We hire out reception robots to hotels, trade fairs and company lobbies. We need a small one with a screen for a face, to stand on a counter or a smooth indoor floor. It greets visitors, answers spoken questions, notices people who step up to it, shows presentations and carries video calls.

Staff push it into place or carry it. Each unit goes to a new customer every few days. People lean on it, swipe at it and plug in their own computers, so nothing on the front should invite a screwdriver. Our technicians replace worn batteries and screens with hand tools. It wears our white and blue.

Our pages are laid out for a 7 inch touchscreen of 1024 x 600. We already own 15 V, 3 A adapters with a 5.5 x 2.1 mm plug.

| Need | Target or limit |
|---|---|
| Quantity | 1,000 a year |
| Purchase price | 700 euros at most |
| Size | within 300 x 300 mm, 400 mm high |
| Mass | 3.2 kg at most |
| Electrical rating | 12 V, 10 W |
| Running time unplugged | 6 h |
| Battery energy, for air travel | under 100 Wh |
| Press down on the top | 100 N |
| Finger press anywhere on the screen | 5 N without tipping or rolling away |
| Slope, any direction | 10 degrees without tipping |
| Sockets for customers | HDMI type A, two USB type A, RJ45 |
| Battery change | 15 minutes |
| Surroundings | indoors, 5 to 35 °C |
| Safety | IEC 62368-1 |

---

**What tips it, and what it stands on**

A light robot with a screen at the top wants to fall over, so I start there. The 7 inch module is 165 x 100 mm, which makes a head of roughly 210 x 180. I could put the computer in the base to keep the weight low, but the display's short ribbons would then have to run down through the neck. The main board stays behind the display, and I accept a heavy head.

My mass budget is 1.25 kg for the head, 0.70 for neck and body, 0.77 for the base with its battery, and 0.18 for the castors: 2.9 kg. The centre of mass is then (1.25 x 265 + 0.70 x 115 + 0.77 x 58 + 0.18 x 25) / 2.9, about 159 mm up. Display and boards pull it forward by an estimated 15 mm.

Staff push the robot, so it gets swivel castors and no drive. I choose bought 1 inch castors with 12 mm of trail. The braked ones sweep a radius of about 39 mm with their pedals. A 50 mm wheel would roll over more, but with 20 mm of trail it sweeps 45 mm before its pedal is counted.

Under an oval torso 175 deep, a braked castor's swivel could stand only 48 mm from the middle, which leaves 36 mm with its wheel turned inward. Brakes at the front would leave 36 - 15 = 21 mm, so the robot would tip at less than 8 degrees and fail the slope. With the brakes at the rear, a finger at the picture's top edge, 314 mm up, would tip it with 28.4 x (36 + 15) / 314 = 4.6 N, short of the 5 N asked. So the body grows two pontoons with ball ends of 45 mm radius, and the swivels stand 192 x 166 apart, each 11 mm outside its pontoon's middle. A brake pedal turned straight out shows 96 + 39 - 130 = 5 mm beyond the skirt. With both front wheels turned inward, 83 - 12 - 15 = 56 mm remains, which gives 19 degrees. Three castors never rock, but even the better triangle, with two in front, gives only about 13 degrees. I take four and brake the rear pair.

The footprint becomes 260 x 256, or 270 wide with both pedals turned out. In height, 42 mm lies under the tray, then come 20 of skirt, 106 of torso, 11 of visible neck and 181 of head: 360 in all.

**The press on the head**

A hand leaning on the crown puts 100 N about 15 mm ahead of the neck's axis, well inside the 123 mm neck. On an uneven floor only three castors carry, and one front castor can then take its side's whole share. With the wheels turned the wrong way that is 0.56 x 128 = 72 N. At a front corner nearly all of the press and a share of the weight can fall on one castor, slightly more than the 98 N of the 10 kg kind. So all four are rated at 15 kg, or 147 N, which covers press and weight together, 128 N.

The press also sets the stance. With the swivels 170 apart, over the pontoons' middles, and the wheels turned inward, a press more than 73 + 28.4 x 73 / 100 = 94 mm to one side, on the crown's rounded corner, would tip the robot. At 192 apart the limit is 84 + 28.4 x 84 / 100 = 108 mm, past the head's side at 105.5.

A tilting neck would suit tall visitors, but it needs a friction hinge and a harness that flexes, and the price aim speaks against both. The neck is a plain collar, keyed to the torso. Four M4 screws on a 60 x 48 pattern clamp backing plate, torso, collar and head together: 1.9 + 3 + 2.5 = 7.4 mm of stack. A 16 mm screw leaves 8.6 for the 8 mm insert in the head's chin. The aluminium plate under the torso's top spreads the screw heads' load, which bare ABS would take on four small rings.

**Shells, plates and the price**

At 1,000 a year, moulds pay. If I allow 90,000 euros for ten of them, three years' production carries 30 euros a robot. Powder printing needs no moulds, but every robot would pay for machine hours on all its shells. So the shells and the blue trim are injection moulded ABS with 3 mm main walls, drafted posts and lap joints. The body shell and skirt tray enclose the lithium pack and its charger, so they are flame-retardant ABS V0. Blue trim is moulded separately from the white shells, which saves masking, and one ear disc and one side oval each serve both sides.

The inner plates change too easily, and sell too few, to deserve stamping dies. They are cut by laser and bent where needed. There is about 110 cm³ of this sheet. In steel of the same thickness it would add 0.57 kg and take the robot to nearly 3.5 kg, over the limit, so it is aluminium 5052. Only the small battery strap and the two strap eyes under the tray are galvanised steel.

The screen frame is the exception to cheap processes. Fingers rub its edge all day, and its upper and lower rails are only 2.7 mm wide beside the display. I mill it from aluminium 6061 and anodise it black.

**A face without screws**

The face panel carries the frame, display, camera, microphones and boards as one unit. Screws from the front would be simplest, but customers would find them. Instead, four brass pillars 50 mm long reach back from the face into guides in the head shell, and their screws go in from behind, down wells 11 mm wide. The upper pair stands 120 apart and the lower 132, so the face fits one way only.

The display is held by its rim. Frame and ledge leave 7.5 mm for a 5.5 mm module, and the other 2 mm take a 1 mm gasket and a 2 mm pad, each squeezed by a third.

Behind the face, the board, the HDMI plug and 25 mm for its lead to bend reach 90 mm back, which is why the head is deep. Its back is a barrel round the ears' axis. A hatch there has 22 slots, 1,110 mm² in two rows, for the heat of a finned sink on the processor.

The speakers sit in closed cups behind the ears. Two ultrasonic transducers look out of the chest at 136 mm and notice a visitor.

**Six hours from one pack**

Main board 6 W, display 2, modem 1, voice board 0.5, camera 0.3 and a little for the sonar make about 10 W, or 10.5 with losses. Three lithium cells in series give the 12 V class. With 3 Ah cells, one row of three holds 33 Wh and lasts 3 hours. Three rows hold 99.9 Wh, too close to the airline limit, and weigh half as much again. Two rows give 11.1 V x 6 Ah = 66.6 Wh, or 6.3 h, and miss the 6 h once they have lost about 5% of their capacity. So the two rows are of 3.5 Ah cells of the same size, at a higher price: 10.8 V x 7 Ah = 75.6 Wh.

The pack lies low in the tray, in a bay whose plastic walls stand as high as the pack, with foam all round. A strap outside the walls holds it down over a foam liner. The power board beside it charges from the 15 V adapter and feeds the robot past the pack while plugged in. Its pack, charge, load and button sockets are of four families that don't mate with each other.

**Cables, assembly, service**

All leads between base and head pass a grommet with a 32 mm opening, which also lets the 20 x 10 HDMI plug through. In the head they make a loop and are tied to a tongue of the bracket, so the face can be drawn out still plugged.

The base is built up as one unit: plate into tray, strap eyes and castors from below, the castors' nuts from above, power board, pack and strap. The face is built up on its own. Body, collar and head are clamped together, then the sonar and the port panel go in from below. The face lies screen down on a stand while its leads are plugged. Face, hatch and base close last.

To change a battery, the technician takes out six screws, lowers the base, unplugs the leads at the power board, takes out two more screws and lifts off the strap. The head stays shut. A screen also needs only a screwdriver: four screws from behind free the face, and once the display's two ribbons are unplugged, four more free the frame with the display in it.

**Check against the brief**

- Quantity: met by moulds and laser cutting, with no stamping dies.
- Price: not costed. The parts and labour have to be added up against the 700 euros before release. The fixed neck, bought castors and computer, shared trim and laser-cut plates serve it.
- Size: met, 260 x 256 x 360 mm, or 270 wide with both pedals turned out.
- Mass: to be weighed on the first unit. The budget gives 2.9 kg, and the strap eyes and the stronger cells add about 0.03.
- Rating: missed. The listed draws make about 10 W, but 10.5 with losses, so the main board or the backlight must take 0.5 W less. Devices fed from the USB sockets come on top.
- Running time: met, 75.6 / 10.5 = 7.2 h with a new pack and nothing on the USB sockets, and 6 h until it has lost 17% of its capacity.
- Battery energy: met, 75.6 Wh.
- Press on the top: to be tested, since the crown's 3 mm wall is unproven. By the sums above the castors hold, with at most 128 N on one rated at 147, and the robot stays upright up to 108 mm to one side, where the head ends at 105.5. Those 2.5 mm rest on an estimated mass, so the test includes a press at the head's side.
- Finger press: met for tipping. At the picture's top edge, 314 mm up, it takes 28.4 x 71 / 314 = 6.4 N even with the mass central. Missed for rolling away: the brakes hold the wheels but not the swivels, so the robot can shuffle up to 24 mm, twice the castors' trail. The rear castors must lock their swivels too; whether such a pair, rated at 128 N or more, fits the pontoons has to be worked out.
- Slope: met, about 19 degrees forward at the worst wheel position, on the estimated centre of mass.
- Screen: met, a 7 inch touchscreen of 1024 x 600.
- Sockets: HDMI type A, two USB type A and RJ45 are fitted, but the main board isn't specified with an HDMI input. To show a customer's computer, it must have one or get a converter.
- Adapter: met. Charging takes 12.6 x 1.5 = 19 W, the robot 10.5 and the USB sockets 5, about 35 of its 45 W.
- Battery change, running time at 5 °C, heat at 35 °C and IEC 62368-1: to be tested.

Two weak spots remain. With its wheels blocked, a shove of 28.4 x 56 / 360 = 4.4 N from behind at the crown tips the robot. On a counter it could fall on someone, so two steel eyes under the tray, 176 apart, take straps to the counter. The box holds two straps of 25 mm webbing with buckles, and two anchor plates that are stuck to the counter beside the pontoons, with fresh adhesive pads for each customer. The straps are drawn only until the slack is out. Tightened to 100 N each, they would add about 50 N to every castor, and a press at a front corner could then put about 100 + 7 + 50 = 157 N on one rated at 147. If each strap holds the base down with 100 N once the robot starts to tip, the shove must reach (28.4 x 56 + 200 x 71) / 360 = 44 N, and no less from the other sides. Whether the plates hold that on customers' counters has to be tried. On the floor, without straps, the 4.4 N remain. That is still open: longer pontoons, within the 300 mm allowed, or weight low in the base have to be worked out. And 25 mm wheels suit smooth floors only; a cable or door sill stops them, so staff must lift it over.

The model that follows doesn't have the swivel locks, counter straps or anchor plates yet. They, the trial of the straps and the open points above hold up its release.

design.py (build123d, millimetres) builds the pieces and their assembly, and ends with product, the parts list, where each made piece names the folder of its shop programs. Its other words: bodies: what moves as one, the first standing still; joins: how the copies of a body hold; joints: a tree, each at 0 in the pose drawn; holds_by: the pair that keeps a setting, or hand, or load; flexible: thin and springy; stops: copies that meet at the end of a range; rolls: how it runs on the floor; cables: drawn only; order: each copy with the way it comes from, and how far; show: about six seconds of the product at work; along: threaded on before the wire is fixed; in_place: wound, tied or threaded where it sits; yearly: how many are made in a year; spec: the ratings, loads, sizes and flows of such a product. Part 1 of 2:

FILE: design.py
"""Portable reception robot with a screen head, 360 high and 260 wide, on four swivel castors."""
import math
from functools import cache

from build123d import *


HEIGHT = 360
WALL = 3
FLOOR = 2.5  # floors and ledges of the mouldings
RIB = 1.6
LAP, LAP_DEEP, LAP_PLAY, LEAD_IN = 1.5, 3, 0.3, 0.4  # lap joints of the shells
BOSS_D, INSERT_D, INSERT_L, BOSS_CORE = 8, 4, 6, 3.2  # bosses for M3 heat-set inserts
M2_HOLE, M3_HOLE, M4_HOLE, M6_HOLE = 2.4, 3.4, 4.5, 6.6
CLINCH_HOLE, CLINCH_ROOM = 4.2, 7.5  # M3 self-clinching nuts and standoffs
STANDOFF_L, SHORT_STANDOFF_L = 8, 6
PLATE_T, SHEET_T, STRAP_T = 1.9, 1.52, 1.21  # sheet gauges
BEND_R = 2
BOARD_T = 1.6

# Body: two pontoons with ball ends, blended into an oval torso
SEAM_Z, SKIRT_H, SKIRT_DRAFT, SKIRT_EDGE = 62, 20, 2, 2
TRACK, PONTOON_R, PONTOON_L, PONTOON_SINK, BLEND = 170, 45, 166, 1, 8
TORSO_W, TORSO_D, TORSO_H, TORSO_Y, TORSO_DRAFT, SHOULDER_R = 245, 175, 106, 2.5, 1.5, 13
CHEST_R, FLANK_R, TORSO_CORNER = 400, 110, 76
BASE_SCREWS = [(s * x, y) for s in (-1, 1) for x, y in ((116, 58), (116, -58), (56, -95))]
BASE_BOSS_Z, BASE_CORE_Z, WELL_D = 4, 26, 7.5
SONAR_Z, SONAR_PITCH, SONAR_SEAT_Y = 136, 23.5, -82
SONAR_RING_D, SONAR_RING_T, SONAR_TUBE_D, SONAR_TUBE_L = 22, 2.2, 19.5, 7
CAN_D, CAN_L, CAN_PINS, CAN_PLAY = 16, 12, 10, 0.45  # 16 mm 40 kHz transducer; it stands free in its ring
OVAL_Z, OVAL_LEAN, OVAL_WALL = 128, 6, 2
PEG_D, PEG_L, PEG_PITCH, PEG_ROOTS = 3, 4.5, 18, (5.2, 6.8)
OVAL_ROWS = [(-2, 57, 24, 0), (1, 49, 21, 0.5), (3.7, 40, 18, 2), (6, 29, 13.5, 4), (7.7, 17, 8, 6.5), (8.4, 7, 3.2, 8)]  # out, high, wide, up
PORT_Z, PORT_WINDOW, PORT_PANEL, PORT_SCREWS = 122, (80, 44), (92, 62), (72, 52)

# Neck
NECK_D, NECK_FLARE, NECK_PLAY = 123, 2, 0.25
NECK_SCREWS, NECK_BOSS_D, NECK_INSERT_D, NECK_INSERT_L = (60, 48), 11.5, 5.6, 8  # hole for an M4 heat-set insert, 6.3 over its knurl
SPIGOT_D, KEY_W, KEY_L, CABLE_BORE = 54, 6, 4, 40
BACKING_PLATE, BACKING_Y = (84, 92), -8
SONAR_BRACKET_W, SONAR_FOOT_Y, SONAR_FLANGE_Y, SONAR_FLANGE_H = 72, -38, -62, 45
BRACKET_SCREWS, SETTING_HOLE = [(-22, -46), (22, -46)], 3.8  # wide holes, to centre the transducers
SONAR_BOARD, SONAR_SCREWS, SONAR_WINDOW = (66, 30), (58, 22), (24, 22)

# Head: the face's outline runs back to the ears' axis and is turned about it
HEAD_W, HEAD_H, HEAD_Y, FACE_AHEAD = 211, 181, 5, 80
CROWN_R, HEAD_CORNER, FACE_EDGE, RECESS_EDGE = 178, 27, 6, 1.5
FACE_T, HEAD_DRAFT = 7.8, 0.75
FRAME, FRAME_R, FRAME_T, FRAME_SINK, FRAME_LIP, FRAME_EDGE = (182, 106), 6, 9, 1, 1.5, 1
WINDOW, WINDOW_UP, WINDOW_R, WINDOW_EDGE = (158, 92), 1, 1.8, 0.5
DISPLAY, DISPLAY_T, DISPLAY_PLAY, ACTIVE, ACTIVE_UP = (165, 100), 5.5, 0.3, (154, 86), 2  # 7 inch module
POCKET_R, RELIEF_D, RELIEF_IN = 2.5, 4.5, 1.2
RIM_OPENING = (158.8, 92.8)  # gasket, pad and ledge hold the display by its rim alone
FRAME_SCREWS, FRAME_THREAD, FRAME_DRILLED = (174, 80), 7, 7.8
CAMERA_UP, CAMERA_BORE, CAMERA_SHANK, CAMERA_SCREWS = 71.5, 7, 9.5, 24
MIC_DOWN, MIC_PITCH, MIC_BORE, MIC_SHANK = 68.5, 35, 5, 8
TRIM_D, TRIM_T, TRIM_EDGE, TRIM_MOUTH, GLUE_GAP = 12, 1.4, 0.4, 0.8, 0.15
MIC_D, MIC_H, MIC_PINS, MIC_BOARD, BOOT_H = 6, 5, 2.54, (120, 14), 8
SMALL_BOARD_Z, SMALL_BOSS_D, PILOT_22 = 8.3, 5, 1.75
FACE_SCREWS = [(s * x, y) for s in (-1, 1) for x, y in ((60, 62), (66, -62))]  # the upper pair stands closer, so the face goes on one way only
FACE_BOSS_Z, PILLAR_L, PILLAR_FLATS, PILLAR_THREAD = 34, 50, 5.5, 6
FACE_WELL_D, FACE_WELL_WALL, FACE_SEAT_D, FUNNEL_L, GUIDE_L = 11, 2, 7, 4, 4
EAR_D, EAR_T, EAR_EDGE, EAR_SEAT_X = 73, 2.8, 1.8, 103.6
EAR_SPIGOT_D, EAR_SPIGOT_L = 63, 2.6
DIMPLE_RINGS, DIMPLE_D = ((7.5, 6), (14, 10), (21, 12), (28, 18)), 3.8  # radius, count
DIMPLE_DEEP, SOUND_HOLE = 1.2, 2.4
SPEAKER_W, SPEAKER_PITCH, SPEAKER_FLANGE, SPEAKER_RIM, SPEAKER_BOSS_L = 40, 33, 0.8, 2, 3.2
CUP_BORE, CUP_DEEP, CUP_WALL, CUP_FLANGE_D, CUP_LEAD = 36.6, 22, 1.6, 62.6, (0, -15.5)
HATCH, HATCH_R, HATCH_T, HATCH_LEDGE, HATCH_SCREWS, HATCH_SEAT_Z = (120, 90), 14, 2.4, 8, (100, 66), 68
GATE_TAB, GATE_AT = (14, 14), (49, 0, 79.3)  # the head shell's sprue stands on a tab under the hatch
VENT, VENT_PITCH, VENT_COUNT, VENT_ROWS = (2.6, 20), 6.5, 11, 42
BRACKET, BRACKET_SLOT, SHELF, STIFFENER = (184, 109), (6, 44), (90, 52), 10
TONGUE, TIE_BACK, BUNDLE = (28, 86), 78, (20, 5)  # the harness is tied down on a tongue of the bracket, well behind its plugs
TIE_W, TIE_T, TIE_HEAD = 3.6, 1.2, (6.4, 4.6, 6.2)
MAIN_BOARD, MAIN_SCREWS, VOICE_BOARD, VOICE_SCREWS, VOICE_BACK = (146, 100), (138, 92), (70, 34), (62, 26), 32
CHIP_AT, CHIP_H, PAD_GAP, CARD_AT, CARD_H = (0, 10), 1.8, 0.8, (-50, 5), 4
SINK, SINK_H, SINK_BASE, FIN_T, FIN_PITCH, FINS, SINK_SCREWS = (62, 50), 20, 3, 1.4, 5.4, 9, 54
AERIAL, AERIAL_BACK = (14, 60, 0.3), -47

# Base
CASTOR_SPREAD, CASTOR_H, WHEEL_D, WHEEL_W, TRAIL = (TRACK + 22, PONTOON_L), 38, 25, 13, 12  # the swivels stand outside the pontoons' middles, against a press on the crown's corner
CASTOR_T, RACE_D, FORK_GAP, AXLE_D = 1.2, 25, 15, 4  # 1 inch castor
STEM_D, STEM_L, COLLAR_FLATS, COLLAR_SOCKET = 6, 15, 14, 3  # M6 stem on a hexagon collar
PEDAL_PIVOT, PEDAL_TURN = (-23.5, -13.5), 12
CASTOR_TURNS = {"front left": 90, "front right": 212, "rear left": 270, "rear right": 270}
BASE_PLATE, BASE_PLATE_Y, BASE_ARM = (TRACK + 38, 156), 3, (24, PONTOON_L + 30)
BATTERY, BATTERY_Y, BATTERY_FOAM, CRADLE_FOAM = (111, 68, 20), -18, 4, 2.2  # the foam as squeezed
BAY_WALL, BAY_R, BAY_DRAFT, GUSSET_L, END_GUSSETS, SIDE_GUSSETS = 1.5, 2, 0.6, 8, (-22, 0, 22), (-42, -20, 20, 42)
STRAP_W, STRAP_FOOT, STRAP_SCREWS, STRAP_R = 24, 14, 94, 1.5
EYE_W, EYE_SPAN, EYE_DROP, EYE_SPREAD = 14, 29, 10, (176, 45)  # loops under the tray for 25 mm webbing to the counter
POWER_BOARD, POWER_AT, POWER_SCREWS = (108, 42), (0, 58), (98, 34)
POWER_SOCKETS = {"battery": (46, 5, 180), "pack data": (37, -14, 0), "load": (-37, 14, 180), "control": (-27, -15, 0), "charge": (-47.3, -6, 180), "switch": (-40, -15, 0)}  # x, y, turn
POLE_PITCH = {"battery": -5, "load": 3, "charge": 3.96, "switch": 2.5}  # from plus to minus: XT30, Micro-Fit 3.0, JST VH and JST XH, which don't mate with each other
SOCKETS = {"HDMI": ((-21.5, 12), (15.5, 6), 27), "USB": ((-20, -11.5), (14.5, 16), 29), "Ethernet": ((20, -11.5), (16.5, 14), 28)}  # place, opening, screws apart
JACK_AT, JACK_D, BUTTON_AT, BUTTON_D = (5.5, 12), 8, (27, 12), 16

TORSO_TOP = SEAM_Z + TORSO_H
HEAD_Z = HEIGHT - HEAD_H / 2
RIM_Z = FACE_T - FACE_AHEAD
LEDGE_Z = FRAME_SINK + FRAME_T
BRACKET_Z = LEDGE_Z + FLOOR
DISPLAY_Z = FRAME_SINK + FRAME_LIP + (FRAME_T - FRAME_LIP - DISPLAY_T) / 3  # gasket and pad are each squeezed by a third
TRAY_FLOOR = FLOOR - SKIRT_H
COLLAR_TOP = SEAM_Z - SKIRT_H - CASTOR_H
WELL_Z = FACE_BOSS_Z + PILLAR_L - FACE_AHEAD
BAY_H = BATTERY_FOAM + BATTERY[2]
AXLE_Z = WHEEL_D / 2 - CASTOR_H
UP, DOWN = (Align.CENTER, Align.CENTER, Align.MIN), (Align.CENTER, Align.CENTER, Align.MAX)


def tan(degrees):
    return math.tan(math.radians(degrees))


def corners(size, about=(0, 0)):
    return [(about[0] + i * size[0] / 2, about[1] + j * size[1] / 2) for i in (-1, 1) for j in (-1, 1)]


def pair(pitch):
    return [-pitch / 2, pitch / 2]


def grown(size, by):
    return size[0] + 2 * by, size[1] + 2 * by


def post(d, z0, z1, draft=0.75):
    """A round post or pin that is d across at its tip z0 and widens toward its root z1."""
    wide = d / 2 + abs(z1 - z0) * tan(draft)
    return Solid.make_cone(d / 2, wide, abs(z1 - z0), Plane((0, 0, z0), z_dir=(0, 0, z1 - z0)))


def rod(d, z0, z1):
    return Solid.make_cylinder(d / 2, abs(z1 - z0), Plane((0, 0, min(z0, z1))))


def rib(length, z0, z1, thick=RIB):
    """A drafted rib along x with its crest at z0 and its root at z1."""
    with BuildPart() as blade:
        with BuildSketch(Plane.XY.offset(z0)):
            Rectangle(length, thick - 0.3)
        with BuildSketch(Plane.XY.offset(z1)):
            more = 2 * abs(z1 - z0) * tan(0.6)
            Rectangle(length + more, thick - 0.3 + more)
        loft(ruled=True)
    return blade.part


def gusset(length, high):
    """A drafted brace that stands on z = 0 and runs out along x from a wall at x = 0."""
    with BuildPart() as brace:
        for z, long in ((0, length), (high, 1)):
            with BuildSketch(Plane.XY.offset(z)):
                with Locations((-BAY_WALL / 2, 0)):
                    Rectangle(long + BAY_WALL / 2, RIB - 0.3 + 2 * (high - z) * tan(BAY_DRAFT), align=(Align.MIN, Align.CENTER))
        loft(ruled=True)
    return brace.part


def turned(*points):
    with BuildPart() as body:
        with BuildSketch(Plane.XZ):
            with BuildLine():
                Polyline(*points, close=True)
            make_face()
        revolve(axis=Axis.Z)
    return body.part


def bent_section(points, thick, radius):
    """The section of a bent sheet along its middle line."""
    with BuildSketch() as section:
        with BuildLine():
            FilletPolyline(*points, radius=radius + thick / 2)
        trace(line_width=thick)
    return section.sketch


CASTORS = {f"{end} {side}": (x, y) for end, y in zip(("front", "rear"), pair(CASTOR_SPREAD[1])) for side, x in zip(("left", "right"), pair(CASTOR_SPREAD[0]))}
MICS = [((k - 1.5) * MIC_PITCH, -MIC_DOWN) for k in range(4)]
MIC_SCREWS = [(x, -MIC_DOWN) for x in pair(2 * MIC_PITCH)]
CAMERA_BOSSES = [(x, CAMERA_UP) for x in pair(CAMERA_SCREWS)]
STRAP_POSTS = [(0, BATTERY_Y + y) for y in pair(STRAP_SCREWS)]
BAY = grown(BATTERY, CRADLE_FOAM)
BAY_OUTSIDE = grown(BAY, BAY_WALL)
GUSSETS = [Pos(0, BATTERY_Y) * Rot(0, 0, turn) * Pos(BAY_OUTSIDE[k % 2] / 2, along) for k, turn in enumerate(range(0, 360, 90)) for along in (END_GUSSETS, SIDE_GUSSETS)[k % 2]]
DIMPLES = [(0, 0), *((r * math.sin(2 * math.pi * k / n), r * math.cos(2 * math.pi * k / n)) for r, n in DIMPLE_RINGS for k in range(n))]


# ---------------------------------------------------------------- the skin

def meeting(p, a, q, b, side=1):
    """The point that lies a from p and b from q."""
    apart = (q - p).length
    way, along = (q - p) / apart, (a * a - b * b + apart * apart) / (2 * apart)
    return p + way * along + Vector(-way.Y, way.X) * side * math.sqrt(a * a - along * along)


def torso_corner():
    """The centres of the chest's arc, the flank's arc and the front corner that joins them."""
    chest, flank = Vector(0, TORSO_Y + CHEST_R - TORSO_D / 2), Vector(TORSO_W / 2 - FLANK_R, TORSO_Y)
    return chest, flank, meeting(chest, CHEST_R - TORSO_CORNER, flank, FLANK_R - TORSO_CORNER)


TORSO_BACK = 2 * TORSO_Y - torso_corner()[2].Y + TORSO_CORNER


def torso_plan(inset):
    chest, flank, corner = torso_corner()
    radius = TORSO_CORNER - inset
    a, b = (corner + (corner - centre).normalized() * radius for centre in (chest, flank))
    right = [a, b, Vector(b.X, 2 * TORSO_Y - b.Y), Vector(corner.X, TORSO_BACK - inset)]
    left = [Vector(-p.X, p.Y) for p in reversed(right)]
    with BuildSketch() as plan:
        with BuildLine():
            RadiusArc(left[-1], right[0], inset - CHEST_R)
            for side in (right, left):
                for start, end, r in zip(side, side[1:], (TORSO_CORNER, FLANK_R, TORSO_CORNER)):
                    RadiusArc(start, end, inset - r)
            Line(right[-1], left[0])  # the back is flat for the ports
        make_face()
    return plan.sketch


def base_plan(inset):
    """The outline at the seam: the chest, the flat back and the two pontoons, blended."""
    chest = torso_corner()[0]
    front, rear = (Vector(TRACK / 2, y) for y in pair(PONTOON_L))
    radius = PONTOON_R - inset
    front_blend = meeting(chest, CHEST_R + BLEND, front, PONTOON_R + BLEND, -1)
    rear_blend = Vector(rear.X - math.sqrt((PONTOON_R + BLEND) ** 2 - (TORSO_BACK + BLEND - rear.Y) ** 2), TORSO_BACK + BLEND)
    on_chest = chest + (front_blend - chest).normalized() * (CHEST_R - inset)
    on_front, on_rear = (ball + (blend - ball).normalized() * radius for ball, blend in ((front, front_blend), (rear, rear_blend)))
    on_back = Vector(rear_blend.X, TORSO_BACK - inset)
    with BuildSketch() as plan:
        with BuildLine():
            RadiusArc(on_chest, on_front, BLEND + inset)
            ThreePointArc(on_front, front - (0, radius), front + (radius, 0))
            Line(front + (radius, 0), rear + (radius, 0))
            ThreePointArc(rear + (radius, 0), rear + (0, radius), on_rear)
            RadiusArc(on_rear, on_back, BLEND + inset)
            mirror(about=Plane.YZ)
            RadiusArc((-on_chest.X, on_chest.Y), on_chest, inset - CHEST_R)
            Line(on_back, (-on_back.X, on_back.Y))
        make_face()
    return plan.sketch


@cache
def torso_form(inset):
    under = 6
    with BuildPart() as torso:
        with BuildSketch(Plane.XY.offset(-under)):
            add(torso_plan(inset - under * tan(TORSO_DRAFT)))
        extrude(amount=TORSO_H + under - inset, taper=TORSO_DRAFT)
        fillet(torso.edges().group_by(Axis.Z)[-1], SHOULDER_R - inset)
    return torso.part


@cache
def body_form(inset):
    """The body above the seam, less a skin of that thickness."""
    with BuildPart() as body:
        add(torso_form(inset))
        for x in pair(TRACK):
            with BuildSketch(Plane.YZ.offset(x)):
                with Locations((0, -PONTOON_SINK)):
                    SlotCenterToCenter(PONTOON_L, 2 * (PONTOON_R - inset))
                    Rectangle(2 * PONTOON_L, 2 * PONTOON_R, align=(Align.CENTER, Align.MAX), mode=Mode.INTERSECT)
            revolve(axis=Axis((x, 0, -PONTOON_SINK), (0, 1, 0)))
        split(bisect_by=Plane.XY.offset(-PONTOON_SINK / 2 if inset else 0))
        fillet([e for e in body.edges() if e.geom_type not in (GeomType.LINE, GeomType.CIRCLE) and 1 < e.center().Z < PONTOON_R + 5], BLEND + inset)
    return body.part


def crown_section(high, inset, half_width):
    """What lies between the crown's arc and the ears' axis."""
    radius = CROWN_R - inset
    with BuildSketch() as section:
        with BuildLine():
            edge = high - inset - radius + math.sqrt(radius**2 - half_width**2)
            ThreePointArc((-half_width, edge), (0, high - inset), (half_width, edge))
            Polyline((half_width, edge), (half_width, 0), (-half_width, 0), (-half_width, edge))
        make_face()
    return section.sketch


@cache
def head_form(inset):
    """The head behind its rim, less a skin of that thickness: y up, z to the rear, origin on the ears' axis."""
    front, spare = RIM_Z - (1 if inset else 0), HEAD_W / 2 + 5
    high = (HEAD_H / 2 + RIM_Z * tan(HEAD_DRAFT)) * math.cos(math.radians(HEAD_DRAFT))
    top, bottom = (Plane.XY.rotated((turn, 0, 0)) for turn in (HEAD_DRAFT, 180 - HEAD_DRAFT))
    with BuildPart() as head:
        with BuildSketch(top):
            add(crown_section(high, inset, spare))
        revolve(axis=Axis.X, revolution_arc=180 - 2 * HEAD_DRAFT)
        for plane, way in ((top, -1), (bottom, 1)):
            with BuildSketch(plane):
                add(crown_section(high, inset, spare))
            extrude(amount=way * (FACE_AHEAD + 5))
        Box(2 * spare, HEAD_H / 4, FACE_AHEAD + 5, align=DOWN)
        with BuildSketch(Plane.XZ):
            wide = lambda z: HEAD_W / 2 - inset - (z - RIM_Z) * tan(HEAD_DRAFT)
            Polygon((-wide(front), front), (wide(front), front), (wide(HEAD_H), HEAD_H), (-wide(HEAD_H), HEAD_H), align=None)
        extrude(amount=HEAD_H, both=True, mode=Mode.INTERSECT)
        fillet([e for e in head.edges() if abs(e.center().X) > HEAD_W / 2 - 10 and e.center().Z > front + 1], HEAD_CORNER - inset)
    return head.part


def face_outline(inset):
    with BuildSketch() as outline:
        add(crown_section(HEAD_H / 2, inset, HEAD_W / 2 - inset))
        mirror(about=Plane.XZ)
        fillet([v for v in outline.vertices() if abs(v.Y) > 1], HEAD_CORNER - inset)
    return outline.sketch


@cache
def face_form(inset):
    beyond = LAP_DEEP if inset else 0
    with BuildPart() as face:
        with BuildSketch(Plane.XY.offset(FACE_T + beyond)):
            add(face_outline(inset - beyond * tan(HEAD_DRAFT)))
        extrude(amount=inset - FACE_T - beyond, taper=HEAD_DRAFT)
        fillet(face.edges().group_by(Axis.Z)[0], FACE_EDGE - inset)
    return face.part


def hatch_prism(by):
    with BuildPart() as prism:
        with BuildSketch():
            RectangleRounded(*grown(HATCH, by), HATCH_R + by)
        extrude(amount=HEAD_H)
    return prism.part


def oval_form(inset):
    with BuildPart() as oval:
        for out, high, wide, up in OVAL_ROWS if not inset else OVAL_ROWS[:-1]:
            with BuildSketch(Plane.XY.offset(out - inset * max(out, 0) / OVAL_ROWS[-1][0])):
                with Locations((0, up)):
                    Ellipse(wide / 2 - inset, high / 2 - 1.5 * inset)
        loft()
    return oval.part


# Frames of the sub-assemblies
BODY = Pos(0, 0, SEAM_Z)
HEAD = Plane((0, HEAD_Y, HEAD_Z), x_dir=(-1, 0, 0), z_dir=(0, 1, 0)).location
FACE = HEAD * Pos(0, 0, -FACE_AHEAD)
NECK = Pos(0, 0, TORSO_TOP)
FLIP = Rot(180, 0, 0)
FLANK_X = TORSO_W / 2 - (OVAL_Z - SEAM_Z) * tan(TORSO_DRAFT)
BACK_Y = TORSO_BACK - (PORT_Z - SEAM_Z) * tan(TORSO_DRAFT)
FLANKS = [Plane((s * FLANK_X, TORSO_Y, OVAL_Z), x_dir=(0, s, 0), z_dir=(s, 0, 0)).location for s in (-1, 1)]
OVALS = [at * Rot(0, 0, -s * OVAL_LEAN) for s, at in zip((-1, 1), FLANKS)]
PEG_HOLES = [BODY.inverse() * at * Pos(0, y) for at in OVALS for y in pair(PEG_PITCH)]
EARS = [Plane((s * EAR_SEAT_X, HEAD_Y, HEAD_Z), x_dir=(0, s, 0), z_dir=(s, 0, 0)).location for s in (-1, 1)]
SONARS = [Plane((x, SONAR_SEAT_Y, SONAR_Z), x_dir=(1, 0, 0), z_dir=(0, -1, 0)).location for x in pair(SONAR_PITCH)]
BACK = Plane((0, BACK_Y, PORT_Z), x_dir=(-1, 0, 0), z_dir=(0, 1, 0)).location
CHIN_BOSSES = [HEAD.inverse() * Pos(x, y, TORSO_TOP + FLOOR) for x, y in corners(NECK_SCREWS)]


# ---------------------------------------------------------------- mouldings

@cache
def body_moulding():
    here = BODY.inverse()
    with BuildPart() as posts:
        for x, y in BASE_SCREWS:
            with Locations((x, y)):
                add(post(BOSS_D, BASE_BOSS_Z, PONTOON_R))
            centre = Vector(math.copysign(TRACK / 2, x), max(y, -PONTOON_L / 2))
            way = (Vector(x, y) - centre).normalized()
            with Locations(Plane(Vector(x, y) + way * 10, x_dir=way, z_dir=(0, 0, 1))):
                add(rib(14, BASE_BOSS_Z + 2, PONTOON_R))
        add(body_form(WALL / 2), mode=Mode.INTERSECT)
    with BuildPart() as shell:
        add(body_form(0))
        add(body_form(WALL), mode=Mode.SUBTRACT)
        with BuildSketch():
            add(base_plan(LAP))
        extrude(amount=LAP_DEEP - 0.2, mode=Mode.SUBTRACT)
        add(posts.part)
        with Locations(*BASE_SCREWS):
            add(rod(INSERT_D, 0, BASE_BOSS_Z + INSERT_L + 1), mode=Mode.SUBTRACT)
            add(post(BOSS_CORE - 0.2, BASE_CORE_Z, BASE_BOSS_Z), mode=Mode.SUBTRACT)
        with BuildSketch(Plane.XY.offset(TORSO_H)):  # seat of the neck, with its keyway
            Circle(SPIGOT_D / 2 + LAP_PLAY)
            with Locations((0, SPIGOT_D / 2)):
                Rectangle(*grown((KEY_W, 2 * KEY_L), LAP_PLAY))
            with Locations(*corners(NECK_SCREWS)):
                Circle(M4_HOLE / 2)
            with Locations(*BRACKET_SCREWS):  # room for the backing plate's nuts, under the collar
                Circle(CLINCH_ROOM / 2)
        extrude(amount=-WALL, mode=Mode.SUBTRACT)
        with Locations(*[here * at for at in SONARS]):
            add(rod(SONAR_RING_D + 2 * LAP_PLAY, 0, WALL), mode=Mode.SUBTRACT)
            add(rod(SONAR_TUBE_D + 2 * GLUE_GAP, -2 * WALL, 0), mode=Mode.SUBTRACT)
        with BuildSketch(Plane(here * BACK)):
            RectangleRounded(*PORT_WINDOW, 3)
            with Locations(*corners(PORT_SCREWS)):
                Circle(M3_HOLE / 2 + 0.1)
        extrude(amount=2 * WALL, both=True, mode=Mode.SUBTRACT)
    return shell.part


@cache
def make_body_shell():
    with BuildPart() as shell:
        add(body_moulding())
        with Locations(*PEG_HOLES):  # drilled
            Cylinder(PEG_D / 2 + GLUE_GAP, 4 * WALL, mode=Mode.SUBTRACT)
    return shell.part


def castor_socket():
    """A rim round the castor's hexagon collar: it holds the stem while its nut is tightened."""
    with BuildPart() as socket:
        add(post(COLLAR_FLATS + 6.5, -COLLAR_SOCKET, 0, 1))
        with BuildSketch():
            RegularPolygon(COLLAR_FLATS / 2 + LAP_PLAY, 6, major_radius=False)
        extrude(amount=-COLLAR_SOCKET, taper=-1, mode=Mode.SUBTRACT)
        chamfer(socket.faces().sort_by(Axis.Z)[0].inner_wires()[0].edges(), LEAD_IN)
    return socket.part


def battery_bay():
    """Four braced walls as high as the pack, which keep all metal away from it."""
    with BuildPart() as bay:
        with BuildSketch(Plane((0, BATTERY_Y, BAY_H))):
            RectangleRounded(*BAY_OUTSIDE, BAY_R + BAY_WALL)
        extrude(amount=-BAY_H, taper=-BAY_DRAFT)
        with BuildSketch(Plane((0, BATTERY_Y, BAY_H))):
            RectangleRounded(*BAY, BAY_R)
        extrude(amount=-BAY_H, taper=BAY_DRAFT, mode=Mode.SUBTRACT)
        chamfer(bay.faces().sort_by(Axis.Z)[-1].inner_wires()[0].edges(), LEAD_IN)
        with Locations(*GUSSETS):
            add(gusset(GUSSET_L, BAY_H - 2))
    return bay.part


@cache
def make_skirt_tray():
    with BuildPart() as tray:
        with BuildSketch():
            add(base_plan(0))
        extrude(amount=-SKIRT_H, taper=SKIRT_DRAFT)
        fillet(tray.edges().group_by(Axis.Z)[0], SKIRT_EDGE)
        with BuildSketch():
            add(base_plan(WALL))
        extrude(amount=TRAY_FLOOR, taper=SKIRT_DRAFT, mode=Mode.SUBTRACT)
        fillet(tray.edges().filter_by_position(Axis.Z, TRAY_FLOOR - 0.1, TRAY_FLOOR + 0.1), 1)
        with BuildSketch():  # tongue of the lap joint
            add(base_plan(LAP + LAP_PLAY))
            add(base_plan(WALL), mode=Mode.SUBTRACT)
        extrude(amount=LAP_DEEP - 0.5)
        chamfer(tray.faces().sort_by(Axis.Z)[-1].outer_wire().edges(), LEAD_IN)
        with Locations(*BASE_SCREWS):
            add(post(WELL_D + 4, BASE_BOSS_Z, TRAY_FLOOR, 1))
            add(post(WELL_D, BASE_BOSS_Z - FLOOR, -SKIRT_H, 1), mode=Mode.SUBTRACT)
            add(rod(M3_HOLE, 0, BASE_BOSS_Z), mode=Mode.SUBTRACT)
        with Locations(*[(x, y, -SKIRT_H) for x, y in CASTORS.values()]):
            add(castor_socket())
            add(rod(M6_HOLE, 0, FLOOR), mode=Mode.SUBTRACT)
        with Locations(*[(x, y, -SKIRT_H) for x, y in corners(EYE_SPREAD)]):
            add(rod(M3_HOLE, 0, FLOOR), mode=Mode.SUBTRACT)
        with Locations((0, 0, TRAY_FLOOR)):
            add(battery_bay())
        add(post(5, -SKIRT_H - COLLAR_SOCKET, -SKIRT_H, 1))  # stub of the sprue
    return tray.part


@cache
def make_neck_collar():
    radius, high = NECK_D / 2, 40
    with BuildPart() as collar:
        with BuildSketch(Plane.XZ):
            with BuildLine():
                lean = high * tan(1)
                Polyline((radius, NECK_FLARE + 0.6), (radius - lean, high), (radius - FLOOR - 0.3, high), (radius - FLOOR - lean - 0.3, FLOOR), (SPIGOT_D / 2 - FLOOR, FLOOR),
                         (SPIGOT_D / 2 - FLOOR, -FLOOR), (SPIGOT_D / 2 - LEAD_IN, -FLOOR), (SPIGOT_D / 2, LEAD_IN - FLOOR), (SPIGOT_D / 2, 0),
                         (radius + NECK_FLARE - 0.5, 0), (radius + NECK_FLARE - 0.5, 0.6))
                RadiusArc((radius + NECK_FLARE - 0.5, 0.6), (radius, NECK_FLARE + 0.6), NECK_FLARE + 0.5)
            make_face()
        revolve(axis=Axis.Z)
        with Locations((0, SPIGOT_D / 2 - 1, 0)):  # key
            Box(KEY_W, KEY_L + 1, FLOOR, align=(Align.CENTER, Align.MIN, Align.MAX))
        with PolarLocations((radius + SPIGOT_D / 2) / 2, 4):
            add(rib(radius - SPIGOT_D / 2 - 3, FLOOR + 5, FLOOR))
        with Locations(*corners(NECK_SCREWS)):  # sockets of the head's bosses
            add(rod(NECK_BOSS_D + 4, FLOOR, FLOOR + 2.5))
            add(rod(NECK_BOSS_D + 0.5, FLOOR, FLOOR + 2.5), mode=Mode.SUBTRACT)
            add(rod(M4_HOLE, 0, FLOOR), mode=Mode.SUBTRACT)
        add(head_form(-NECK_PLAY).moved(NECK.inverse() * HEAD), mode=Mode.SUBTRACT)
    return collar.part


def face_well(more):
    """The well of a face screw, or that much more all round. A funnel leads the screw's head to its seat."""
    bore, seat, floor = FACE_WELL_D / 2 + more, FACE_SEAT_D / 2 + more, FLOOR - more / 2
    return turned((0, floor), (seat, floor), (bore, floor + FUNNEL_L), (bore + FACE_AHEAD * tan(1), FACE_AHEAD), (0, FACE_AHEAD))


@cache
def make_head_shell():
    seats, guide = [(x, y, WELL_Z) for x, y in FACE_SCREWS], PILLAR_FLATS / 2 + 0.7
    with BuildPart() as wells:
        with Locations(*seats):
            add(face_well(FACE_WELL_WALL))
            add(post(FACE_SEAT_D + 2 * FACE_WELL_WALL - 0.2, -GUIDE_L, FLOOR, 0.6))
        for x, y in FACE_SCREWS:
            with Locations(Location((x, y + math.copysign(12, y), 0), (0, 0, 90))):
                add(rib(14, WELL_Z + 1, FACE_AHEAD / 2))
        add(head_form(WALL / 2), mode=Mode.INTERSECT)
    with BuildPart() as ledge:
        add(hatch_prism(LAP_PLAY + WALL))
        add(head_form(HATCH_T + WALL), mode=Mode.SUBTRACT)
        with Locations(*corners(HATCH_SCREWS)):
            add(post(15, HATCH_SEAT_Z - 2.2, HEAD_H / 2))
            add(post(BOSS_D, HATCH_SEAT_Z - INSERT_L - 2.5, HATCH_SEAT_Z))
        add(head_form(WALL / 2), mode=Mode.INTERSECT)
    with BuildPart() as gate_tab:
        with BuildSketch(Plane(GATE_AT)):
            RectangleRounded(*GATE_TAB, 3)
        extrude(amount=-WALL)
        add(head_form(HATCH_T + 0.2), mode=Mode.INTERSECT)
    with BuildPart() as shell:
        add(head_form(0))
        with Locations(*CHIN_BOSSES):
            add(post(NECK_BOSS_D, 0, 18))
        add(head_form(WALL), mode=Mode.SUBTRACT)
        with BuildSketch(Plane.XY.offset(RIM_Z)):
            add(face_outline(LAP))
        extrude(amount=LAP_DEEP - 0.1, mode=Mode.SUBTRACT)
        add(wells.part)
        add(ledge.part)
        add(hatch_prism(LAP_PLAY) - head_form(HATCH_T), mode=Mode.SUBTRACT)
        with BuildPart(mode=Mode.SUBTRACT):
            add(hatch_prism(-HATCH_LEDGE))
            with Locations(*corners(HATCH_SCREWS)):
                add(rod(15.4, 0, HEAD_H), mode=Mode.SUBTRACT)
        with Locations(*corners(HATCH_SCREWS)):
            add(post(11.2, HATCH_SEAT_Z, HEAD_H / 2), mode=Mode.SUBTRACT)
            add(rod(INSERT_D, HATCH_SEAT_Z - INSERT_L - 1, HATCH_SEAT_Z), mode=Mode.SUBTRACT)
        add(gate_tab.part)
        with Locations(*seats):  # wells of the face's screws, and the mouths that guide its pillars home
            add(face_well(0), mode=Mode.SUBTRACT)
            add(turned((0, -GUIDE_L), (guide + 1, -GUIDE_L), (guide, -GUIDE_L / 2), (guide - 0.05, 0), (M3_HOLE / 2, 0), (M3_HOLE / 2, FLOOR - LEAD_IN), (M3_HOLE / 2 + LEAD_IN, FLOOR), (0, FLOOR)), mode=Mode.SUBTRACT)
        with Locations(*CHIN_BOSSES):
            add(rod(NECK_INSERT_D, 0, NECK_INSERT_L + 1.5), mode=Mode.SUBTRACT)
            add(post(NECK_INSERT_D - 0.6, 22, NECK_INSERT_L), mode=Mode.SUBTRACT)
        with Locations(HEAD.inverse() * NECK):
            add(post(CABLE_BORE, 24, 0, 1), mode=Mode.SUBTRACT)
        with Locations(*[HEAD.inverse() * at for at in EARS]):
            add(rod(EAR_D + 2 * LAP_PLAY, 0, WALL), mode=Mode.SUBTRACT)
            add(rod(EAR_SPIGOT_D + 2 * LAP_PLAY, -2 * WALL, 0), mode=Mode.SUBTRACT)
    return shell.part


@cache
def make_head_hatch():
    with BuildPart() as hatch:
        add(hatch_prism(0))
        add(head_form(HATCH_T), mode=Mode.SUBTRACT)
        with Locations(*corners(HATCH_SCREWS)):
            add(post(10.6, HATCH_SEAT_Z, HEAD_H / 2))
        add(head_form(0), mode=Mode.INTERSECT)
        with Locations(*corners(HATCH_SCREWS)):
            add(post(6.6, HATCH_SEAT_Z + FLOOR, HEAD_H / 2), mode=Mode.SUBTRACT)
            add(rod(M3_HOLE, 0, HEAD_H), mode=Mode.SUBTRACT)
        with BuildSketch():
            with GridLocations(VENT_PITCH, VENT_ROWS, VENT_COUNT, 2):
                SlotOverall(VENT[1], VENT[0], rotation=90)
        extrude(amount=HEAD_H, mode=Mode.SUBTRACT)
    return hatch.part


@cache
def make_face_panel():
    with BuildPart() as face:
        add(face_form(0))
        with BuildSketch(Plane.XY.offset(FACE_T)):  # tongue of the lap joint
            add(face_outline(LAP + LAP_PLAY))
        extrude(amount=LAP_DEEP - 0.5)
        chamfer(face.edges().group_by(Axis.Z)[-1], LEAD_IN)
        add(face_form(WALL), mode=Mode.SUBTRACT)
        with BuildSketch(Plane.XY.offset(WALL)):  # well of the screen frame
            RectangleRounded(*grown(FRAME, 2.4), FRAME_R + 2.4)
        extrude(amount=BRACKET_Z - WALL, taper=1)
        with BuildSketch(Plane.XY.offset(LEDGE_Z)):
            RectangleRounded(*grown(FRAME, LAP_PLAY), FRAME_R + LAP_PLAY)
        extrude(amount=-LEDGE_Z, taper=-1, mode=Mode.SUBTRACT)
        fillet(face.faces().sort_by(Axis.Z)[0].inner_wires()[0].edges(), RECESS_EDGE)
        with BuildSketch(Plane.XY.offset(LEDGE_Z)):  # the ledge backs the display's rim
            with Locations((0, WINDOW_UP)):
                RectangleRounded(*RIM_OPENING, 2)
            with Locations(*corners(FRAME_SCREWS)):
                Circle(M3_HOLE / 2)
        extrude(amount=FLOOR, mode=Mode.SUBTRACT)
        with Locations(*FACE_SCREWS):
            add(post(BOSS_D, FACE_BOSS_Z, WALL, 0.6))
            add(rod(INSERT_D, FACE_BOSS_Z - INSERT_L - 1, FACE_BOSS_Z), mode=Mode.SUBTRACT)
            add(post(BOSS_CORE, WALL, FACE_BOSS_Z - INSERT_L, 0.6), mode=Mode.SUBTRACT)
        for x, y in FACE_SCREWS:  # gussets
            with Locations((x + math.copysign(6, x), y)):
                add(rib(7, BRACKET_Z, WALL))
        with Locations(*MIC_SCREWS, *CAMERA_BOSSES):
            add(post(SMALL_BOSS_D, SMALL_BOARD_Z, WALL))
            add(rod(PILOT_22, WALL - 0.5, SMALL_BOARD_Z), mode=Mode.SUBTRACT)
        with BuildSketch():
            with Locations(*MICS):
                Circle(MIC_SHANK / 2)
            with Locations((0, CAMERA_UP)):
                Circle(CAMERA_SHANK / 2)
        extrude(amount=WALL, mode=Mode.SUBTRACT)
    return face.part


@cache
def make_ear_disc():
    with BuildPart() as ear:
        Cylinder(EAR_D / 2, EAR_T, align=UP)
        fillet(ear.edges().sort_by(Axis.Z)[-1], EAR_EDGE)
        add(post(EAR_SPIGOT_D - 0.2, -EAR_SPIGOT_L, 0, 1))
        chamfer(ear.edges().sort_by(Axis.Z)[0], LEAD_IN)
        add(post(EAR_SPIGOT_D - 3.6, 0, -EAR_SPIGOT_L, 1), mode=Mode.SUBTRACT)  # one shallow room opens all the holes to the cone
        with Locations(*corners((SPEAKER_PITCH, SPEAKER_PITCH))):
            add(post(SMALL_BOSS_D, -SPEAKER_BOSS_L, 0))
            add(post(PILOT_22, 1.5, -SPEAKER_BOSS_L, 0.6), mode=Mode.SUBTRACT)
        with Locations(*DIMPLES):
            add(turned((0, 0), (SOUND_HOLE / 2, 0), (SOUND_HOLE / 2, EAR_T - DIMPLE_DEEP), (DIMPLE_D / 2, EAR_T), (0, EAR_T)), mode=Mode.SUBTRACT)
    return ear.part


@cache
def make_speaker_cup():
    with BuildPart() as cup:
        Cylinder(CUP_FLANGE_D / 2, CUP_WALL, align=DOWN)
        with BuildSketch():
            Circle(CUP_BORE / 2 + CUP_WALL)
        extrude(amount=-CUP_DEEP - CUP_WALL, taper=1)
        fillet(cup.edges().sort_by(Axis.Z)[0], 2)
        with BuildSketch():
            Circle(CUP_BORE / 2)
        extrude(amount=-CUP_DEEP, taper=1, mode=Mode.SUBTRACT)
        with Locations(*corners((SPEAKER_PITCH, SPEAKER_PITCH))):
            add(rod(M2_HOLE + 0.1, -CUP_WALL, 0), mode=Mode.SUBTRACT)
        with Locations(CUP_LEAD):
            add(rod(3, -CUP_DEEP - CUP_WALL, -CUP_DEEP), mode=Mode.SUBTRACT)
    return cup.part


def oval_bed():
    """The torso's flank as the oval meets it, with a glue gap that lets one oval lean either way."""
    return torso_form(0).moved(Pos(0, 0, GLUE_GAP) * FLANKS[1].inverse() * BODY)


@cache
def make_side_oval():
    with BuildPart() as oval:
        add(oval_form(0))
        add(oval_form(OVAL_WALL), mode=Mode.SUBTRACT)
        add(oval_bed(), mode=Mode.SUBTRACT)
        for y, root in zip(pair(PEG_PITCH), PEG_ROOTS):
            with Locations((0, y)):
                add(post(PEG_D - 0.1, -PEG_L, root, 0.6))
    return oval.part


@cache
def make_sonar_ring():
    with BuildPart() as ring:
        Cylinder(SONAR_RING_D / 2, SONAR_RING_T, align=UP)
        fillet(ring.edges().sort_by(Axis.Z)[-1], 1.4)
        add(post(SONAR_TUBE_D - 0.2, -SONAR_TUBE_L, 0))
        chamfer(ring.edges().sort_by(Axis.Z)[0], LEAD_IN)
        add(post(CAN_D + 2 * CAN_PLAY, SONAR_RING_T, -SONAR_TUBE_L, 0.6), mode=Mode.SUBTRACT)
    return ring.part


# ---------------------------------------------------------------- machined pieces

def trim_profile(bore, shank):
    r, s, b = TRIM_D / 2, shank / 2 - GLUE_GAP, bore / 2
    return [(b, -WALL), (s - 0.3, -WALL), (s, 0.3 - WALL), (s, 0), (r, 0), (r, TRIM_T - TRIM_EDGE), (r - TRIM_EDGE, TRIM_T), (b + TRIM_MOUTH, TRIM_T), (b, TRIM_T - TRIM_MOUTH)]


def make_camera_ring():
    return turned(*trim_profile(CAMERA_BORE, CAMERA_SHANK))


def make_microphone_ring():
    return turned(*trim_profile(MIC_BORE, MIC_SHANK))


POCKET = grown(DISPLAY, DISPLAY_PLAY)
RELIEFS = corners(grown(POCKET, -RELIEF_IN))


@cache
def make_screen_frame():
    with BuildPart() as frame:
        with BuildSketch():
            RectangleRounded(*FRAME, FRAME_R)
            with Locations((0, WINDOW_UP)):
                RectangleRounded(*WINDOW, WINDOW_R, mode=Mode.SUBTRACT)
        extrude(amount=FRAME_T)
        chamfer(frame.faces().sort_by(Axis.Z)[0].outer_wire().edges(), FRAME_EDGE)
        chamfer(frame.faces().sort_by(Axis.Z)[0].inner_wires()[0].edges(), WINDOW_EDGE)  # fingers swipe over this edge
        with BuildSketch(Plane.XY.offset(FRAME_LIP)):  # pocket for a 7 inch module, 165 x 100
            RectangleRounded(*POCKET, POCKET_R)
            with Locations(*RELIEFS):
                Circle(RELIEF_D / 2)
        extrude(amount=FRAME_T, mode=Mode.SUBTRACT)
        with Locations(*corners(FRAME_SCREWS)):
            add(rod(3, FRAME_T - FRAME_THREAD, FRAME_T), mode=Mode.SUBTRACT)
            add(rod(2.5, FRAME_T - FRAME_DRILLED, FRAME_T), mode=Mode.SUBTRACT)
    return frame.part


def sink_section():
    points = [(-SINK[0] / 2, SINK_BASE), (-SINK[0] / 2, 0), (SINK[0] / 2, 0), (SINK[0] / 2, SINK_BASE)]
    for k in range(FINS):
        x = ((FINS - 1) / 2 - k) * FIN_PITCH
        points += [(x + FIN_T / 2, SINK_BASE), (x + FIN_T / 2, SINK_H), (x - FIN_T / 2, SINK_H), (x - FIN_T / 2, SINK_BASE)]
    return points


def make_heat_sink():
    with BuildPart() as sink:
        with BuildSketch(Plane.XZ):
            Polygon(*sink_section(), align=None)
        extrude(amount=SINK[1] / 2, both=True)
        with GridLocations(SINK_SCREWS, 0, 2, 1):
            Hole(M3_HOLE / 2)
    return sink.part


# ---------------------------------------------------------------- sheet pieces

def holes(places, d):
    with BuildSketch() as drilled:
        with Locations(*places):
            Circle(d / 2)
    return drilled.sketch


def base_plate_flat():
    with BuildSketch() as flat:
        with Locations((0, BASE_PLATE_Y)):
            Rectangle(*BASE_PLATE)
        with GridLocations(CASTOR_SPREAD[0], 0, 2, 1):
            Rectangle(*BASE_ARM)
        fillet(flat.vertices(), 6)
        with Locations((0, BATTERY_Y)):  # the battery's bay stands through it, and locates it
            RectangleRounded(*grown(BAY_OUTSIDE, 0.6), BAY_R + BAY_WALL, mode=Mode.SUBTRACT)
        with Locations(*GUSSETS):
            SlotCenterToCenter(2 * GUSSET_L, RIB + 1.4, mode=Mode.SUBTRACT)
        add(holes(CASTORS.values(), M6_HOLE), mode=Mode.SUBTRACT)
        add(holes(STRAP_POSTS + corners(POWER_SCREWS, POWER_AT) + corners(EYE_SPREAD), CLINCH_HOLE), mode=Mode.SUBTRACT)
    return flat.sketch


def make_base_plate():
    with BuildPart() as plate:
        extrude(base_plate_flat(), amount=PLATE_T)
    return plate.part


STRAP_RISE = BAY_H + BATTERY_FOAM - STANDOFF_L
STRAP_SPAN = BAY_OUTSIDE[1] + 1.5 + STRAP_T


def make_battery_strap():
    y, end, low = STRAP_SPAN / 2, STRAP_SPAN / 2 + STRAP_FOOT, STRAP_T / 2
    with BuildPart() as strap:
        with BuildSketch(Plane.YZ):
            add(bent_section([(-end, low), (-y, low), (-y, low + STRAP_RISE), (y, low + STRAP_RISE), (y, low), (end, low)], STRAP_T, STRAP_R))
        extrude(amount=STRAP_W / 2, both=True)
        fillet(strap.edges().filter_by(Axis.Z).filter_by(lambda e: abs(e.center().Y) > end - 0.1), 3)
        with GridLocations(0, STRAP_SCREWS, 1, 2):
            Hole(M3_HOLE / 2)
    return strap.part


def make_strap_eye():
    """A loop that hangs under the tray and takes a strap to the counter."""
    y, end, low = EYE_SPAN / 2, EYE_SPAN / 2 + STRAP_FOOT, -STRAP_T / 2
    with BuildPart() as eye:
        with BuildSketch(Plane.YZ):
            add(bent_section([(-end, low), (-y, low), (-y, low - EYE_DROP), (y, low - EYE_DROP), (y, low), (end, low)], STRAP_T, STRAP_R))
        extrude(amount=EYE_W / 2, both=True)
        fillet(eye.edges().filter_by(Axis.Z).filter_by(lambda e: abs(e.center().Y) > end - 0.1), 3)
        with GridLocations(0, EYE_SPREAD[1], 1, 2):
            Hole(M3_HOLE / 2)
    return eye.part


SONAR_DROP = TORSO_TOP - WALL - PLATE_T - SONAR_Z


def backing_plate_flat():
    with BuildSketch() as flat:
        with Locations((0, BACKING_Y)):
            RectangleRounded(*BACKING_PLATE, 4)
        Circle(CABLE_BORE / 2, mode=Mode.SUBTRACT)
        add(holes(corners(NECK_SCREWS), M4_HOLE), mode=Mode.SUBTRACT)
        add(holes(BRACKET_SCREWS, CLINCH_HOLE), mode=Mode.SUBTRACT)
    return flat.sketch


def make_backing_plate():
    with BuildPart() as plate:
        extrude(backing_plate_flat(), amount=-PLATE_T)
    return plate.part


def sonar_flange_holes():
    with BuildSketch() as cuts:
        RectangleRounded(*SONAR_WINDOW, 3)
        add(holes(corners(SONAR_SCREWS), CLINCH_HOLE))
    return cuts.sketch


def make_sonar_bracket():
    front, mid = SONAR_FLANGE_Y + PLATE_T / 2, -PLATE_T / 2
    with BuildPart() as plate:
        with BuildSketch(Plane.YZ):
            add(bent_section([(SONAR_FOOT_Y, mid), (front, mid), (front, -SONAR_FLANGE_H)], PLATE_T, BEND_R))
        extrude(amount=SONAR_BRACKET_W / 2, both=True)
        fillet(plate.edges().filter_by(Axis.Z).group_by(Axis.Y)[-1] + plate.edges().filter_by(Axis.Y).group_by(Axis.Z)[0], 4)
        with BuildSketch():
            add(holes(BRACKET_SCREWS, SETTING_HOLE))
        extrude(amount=-PLATE_T, mode=Mode.SUBTRACT)
        with BuildSketch(Plane((0, SONAR_FLANGE_Y, -SONAR_DROP), x_dir=(1, 0, 0), z_dir=(0, -1, 0))):
            add(sonar_flange_holes())
        extrude(amount=-PLATE_T, mode=Mode.SUBTRACT)
    return plate.part


RIBBON_X = MAIN_BOARD[0] / 2 + BRACKET_SLOT[0] - 1
BRACKET_WEB = BRACKET[1] - 2 * (BEND_R + SHEET_T)


def bracket_web():
    """The flat middle of the bracket: it lies on the face's ledge, clear of the display, and carries the main board."""
    with BuildSketch() as web:
        RectangleRounded(BRACKET[0], BRACKET_WEB, 4)
        with GridLocations(2 * RIBBON_X, 0, 2, 1):
            SlotOverall(BRACKET_SLOT[1], BRACKET_SLOT[0], rotation=90, mode=Mode.SUBTRACT)
        with GridLocations(34, 0, 3, 1):
            RectangleRounded(24, 64, 6, mode=Mode.SUBTRACT)
        add(holes(corners(FRAME_SCREWS), M3_HOLE), mode=Mode.SUBTRACT)
        add(holes(corners(MAIN_SCREWS), CLINCH_HOLE), mode=Mode.SUBTRACT)
    return web.sketch


def tie_tongue():
    with BuildSketch() as tongue:
        with Locations((0, (STIFFENER - 1 + TONGUE[1]) / 2)):
            Rectangle(TONGUE[0], TONGUE[1] - STIFFENER + 1)
        fillet(tongue.vertices().group_by(Axis.Y)[-1], 3)
        with Locations(*[(x, TIE_BACK) for x in pair(BUNDLE[0] + TONGUE[0])]):
            RectangleRounded(TONGUE[0], TIE_W + 1.4, 0.5, mode=Mode.SUBTRACT)
    return tongue.sketch

def make_head_bracket():
    y, mid, start = (BRACKET[1] - SHEET_T) / 2, SHEET_T / 2, BRACKET_WEB / 2 - 1
    with BuildPart() as bracket:
        extrude(bracket_web(), amount=SHEET_T)
        for side, long in ((1, SHELF[1]), (-1, STIFFENER)):
            with BuildSketch(Plane.YZ):
                add(bent_section([(side * start, mid), (side * y, mid), (side * y, long)], SHEET_T, BEND_R))
            extrude(amount=SHELF[0] / 2, both=True)
        fillet(bracket.edges().filter_by(Axis.Y).filter_by(lambda e: e.center().Z > STIFFENER - 0.1), 2)
        with BuildSketch(Plane((0, -BRACKET[1] / 2, 0), x_dir=(-1, 0, 0), z_dir=(0, 1, 0))):
            add(tie_tongue())
        extrude(amount=SHEET_T)
        with BuildSketch(Plane((0, BRACKET[1] / 2, VOICE_BACK), x_dir=(1, 0, 0), z_dir=(0, 1, 0))):
            add(holes(corners(VOICE_SCREWS), CLINCH_HOLE))
        extrude(amount=-SHEET_T, mode=Mode.SUBTRACT)
    return bracket.part


SOCKET_SCREWS = [(at[0] + x, at[1]) for at, _, apart in SOCKETS.values() for x in pair(apart)]


def port_panel_flat():
    with BuildSketch() as flat:
        RectangleRounded(*PORT_PANEL, 3)
        for at, opening, _ in SOCKETS.values():  # HDMI type A, two USB type A, RJ45
            with Locations(at):
                RectangleRounded(*opening, 0.8, mode=Mode.SUBTRACT)
        add(holes(SOCKET_SCREWS, M3_HOLE), mode=Mode.SUBTRACT)
        add(holes(corners(PORT_SCREWS), CLINCH_HOLE), mode=Mode.SUBTRACT)
        add(holes([JACK_AT], JACK_D + 0.2), mode=Mode.SUBTRACT)
        add(holes([BUTTON_AT], BUTTON_D + 0.2), mode=Mode.SUBTRACT)
    return flat.sketch


def make_port_panel():
    with BuildPart() as panel:
        extrude(port_panel_flat(), amount=SHEET_T)
    return panel.part


# ---------------------------------------------------------------- foam and silicone, drawn unsqueezed

def slab(sketch, thick):
    with BuildPart() as part:
        extrude(sketch, amount=thick)
    return part.part


def sheet_outline(size, radius=2, places=(), d=0):
    with BuildSketch() as outline:
        RectangleRounded(*size, radius)
        if places:
            add(holes(places, d), mode=Mode.SUBTRACT)
    return outline.sketch


def washer_outline(outside, inside):
    with BuildSketch() as outline:
        Circle(outside / 2)
        Circle(inside / 2, mode=Mode.SUBTRACT)
    return outline.sketch


def display_rim():
    with BuildSketch() as rim:
        RectangleRounded(*DISPLAY, 1)
        with Locations((0, WINDOW_UP)):
            RectangleRounded(*RIM_OPENING, 2, mode=Mode.SUBTRACT)
    return rim.sketch


def make_display_gasket():
    return slab(display_rim(), 1)


def make_display_pad():
    return slab(display_rim(), 2)


def make_battery_pad():
    return slab(sheet_outline((14, BATTERY[1] - 4)), BATTERY_FOAM + 2)


def make_strap_liner():
    return slab(sheet_outline((STRAP_W + 4, BATTERY[1] - 4)), BATTERY_FOAM + 2)


def make_cradle_pad():
    return slab(sheet_outline((BATTERY[2] - 4, 56)), 3)


def make_speaker_gasket():
    return slab(washer_outline(CUP_FLANGE_D, CUP_FLANGE_D - 6), 2)


def make_microphone_boot():
    return slab(washer_outline(MIC_BOARD[1], MIC_D - 0.35), BOOT_H)


def make_thermal_pad():
    return slab(sheet_outline((20, 20), 1), 1)


# ---------------------------------------------------------------- circuit boards, bare

def make_power_board():
    return slab(sheet_outline(POWER_BOARD, 2, corners(POWER_SCREWS), 3.2), BOARD_T)


def make_microphone_board():
    with BuildPart() as board:
        extrude(sheet_outline(MIC_BOARD, 2, [(x, 0) for x, _ in MIC_SCREWS], 2.7), amount=BOARD_T)
        with Locations(*[(x + pin, 0) for x, _ in MICS for pin in pair(MIC_PINS)]):
            Hole(0.4)
    return board.part


def make_sonar_board():
    with BuildPart() as board:
        extrude(sheet_outline(SONAR_BOARD, 2, corners(SONAR_SCREWS), 3.2), amount=BOARD_T)
        with Locations(*[(x, pin) for x in pair(SONAR_PITCH) for pin in pair(CAN_PINS)]):
            Hole(0.6)
    return board.part


# ---------------------------------------------------------------- bought: castors

def make_castor_stem():
    tip = COLLAR_TOP + STEM_L
    with BuildPart() as stem:
        with BuildSketch(Plane.XY.offset(-CASTOR_T)):
            RegularPolygon(COLLAR_FLATS / 2, 6, major_radius=False)
        extrude(amount=COLLAR_TOP + CASTOR_T)
        add(turned((0, 0), (STEM_D / 2, 0), (STEM_D / 2, tip - 0.6), (STEM_D / 2 - 0.6, tip), (0, tip)))
        add(turned((0, -CASTOR_T), (9.5, -CASTOR_T), (11.5, -4), (3, -4), (3, -8.8), (4.5, -8.8), (3.5, -10), (0, -10)))  # upper race and king pin
    return stem.part


def castor_fork(braked):
    top, half = -7.4, FORK_GAP / 2 + CASTOR_T
    with BuildPart() as fork:
        with BuildSketch(Plane.YZ):
            with Locations((0, top - CASTOR_H)):
                RectangleRounded(2 * half, 2 * CASTOR_H, 2.5)
                RectangleRounded(FORK_GAP, 2 * (CASTOR_H - CASTOR_T), 1.3, mode=Mode.SUBTRACT)
        extrude(amount=CASTOR_H, both=True)
        with BuildSketch(Plane.XZ):
            heel = [(PEDAL_PIVOT[0] - 3, top), (PEDAL_PIVOT[0] - 3, PEDAL_PIVOT[1] - 3), (-TRAIL - 5, PEDAL_PIVOT[1] - 5)] if braked else [(-TRAIL - 2, top)]
            Polygon(*heel, (-TRAIL - 5, AXLE_Z - 5.5), (-TRAIL + 2.5, AXLE_Z - 5.5), (RACE_D / 2 - 1, top - 3), (RACE_D / 2 - 1, top), align=None)
            fillet(vertices().group_by(Axis.Y)[0], 3.5)
        extrude(amount=half, both=True, mode=Mode.INTERSECT)
        with Locations((-RACE_D / 2, 0, top)):  # the crown ends at the race
            Box(RACE_D, FORK_GAP, 8, align=(Align.MAX, Align.CENTER, Align.CENTER), mode=Mode.SUBTRACT)
        add(turned((0, top), (RACE_D / 2, top), (RACE_D / 2, -5.4), (11.5, -4.1), (0, -4.1)))  # lower race
        add(rod(6.2, -10, 0), mode=Mode.SUBTRACT)
        for x, z, d in [(-TRAIL, AXLE_Z, AXLE_D)] + [(*PEDAL_PIVOT, 2.5)] * braked:  # domed rivets
            with Locations(Location((x, 0, z), (90, 0, 0))):
                Cylinder(d / 2, 2 * half)
            for turn in (90, -90):
                with Locations(Location((x, 0, z), (turn, 0, 0))):
                    add(dome(1.8 * d, 0.45 * d).moved(Pos(0, 0, half)))
    return fork.part


def dome(d, high):
    with BuildPart() as cap:
        with BuildSketch(Plane.XZ):
            with BuildLine():
                Polyline((0, high), (0, 0), (d / 2, 0))
                TangentArc((0, high), (d / 2, 0), tangent=(1, 0))
            make_face()
        revolve(axis=Axis.Z)
    return cap.part


def make_castor_fork():
    return castor_fork(False)


def make_brake_castor_fork():
    return castor_fork(True)


def make_castor_tread():
    with BuildPart() as tread:
        Cylinder(WHEEL_D / 2, WHEEL_W)
        fillet(tread.edges().filter_by(GeomType.CIRCLE), 2)
        Hole(WHEEL_D / 2 - 3)
    return tread.part


def make_castor_hub():
    r, w, bore = WHEEL_D / 2 - 3, WHEEL_W / 2, AXLE_D / 2 + 0.1
    half = [(r, w), (r - 1.5, w), (r - 1.5, w - 3), (4, w - 3), (4, FORK_GAP / 2 - 0.2), (bore, FORK_GAP / 2 - 0.2)]
    return turned(*half, *[(x, -z) for x, z in reversed(half)])


def make_brake_pedal():
    with BuildPart() as pedal:
        with BuildSketch(Plane.XZ):
            Circle(2.4)
            add(bent_section([(0, 1), (-7, 1), (-15, -2.5)], CASTOR_T, 2))  # tail for the finger
            add(bent_section([(-1, 0), (-3.2, -3.5), (-2.4, -8.2)], CASTOR_T, 2))  # shoe
            Circle(1.3, mode=Mode.SUBTRACT)
        extrude(amount=FORK_GAP / 2 - 0.1, both=True)
    return pedal.part


# ---------------------------------------------------------------- bought: electrics, insides

def make_display():
    with BuildPart() as display:
        Box(*DISPLAY, DISPLAY_T, align=UP)
        with Locations((0, ACTIVE_UP)):
            Box(*ACTIVE, 1, align=UP, mode=Mode.SUBTRACT)
    return display.part


def make_display_glass():
    with BuildPart() as glass:
        Box(*ACTIVE, 1, align=UP)
    return glass.part


def header(board_top, x, y, long, wide, high=6):
    """A shrouded, keyed socket that stands on a board."""
    with BuildPart() as socket:
        with Locations((x, y, board_top)):
            Box(long, wide, high, align=UP)
        with Locations((x, y, board_top + 2)):
            Box(long - 1.2, wide - 1.2, high, align=UP, mode=Mode.SUBTRACT)
        with Locations((x, y - wide / 2, board_top + 3) if long > wide else (x - long / 2, y, board_top + 3)):
            Box(2, 2, high, align=UP, mode=Mode.SUBTRACT)
    return socket.part


def hdmi_mouth(more=0):
    """HDMI type A."""
    x, y = 7 + more, 2.3 + more
    with BuildSketch() as mouth:
        Polygon((-x, y), (-x, -0.8), (-5.4, -y), (5.4, -y), (x, -0.8), (x, y), align=None)
        Rectangle(11, 1.3, mode=Mode.SUBTRACT)
    return mouth.sketch
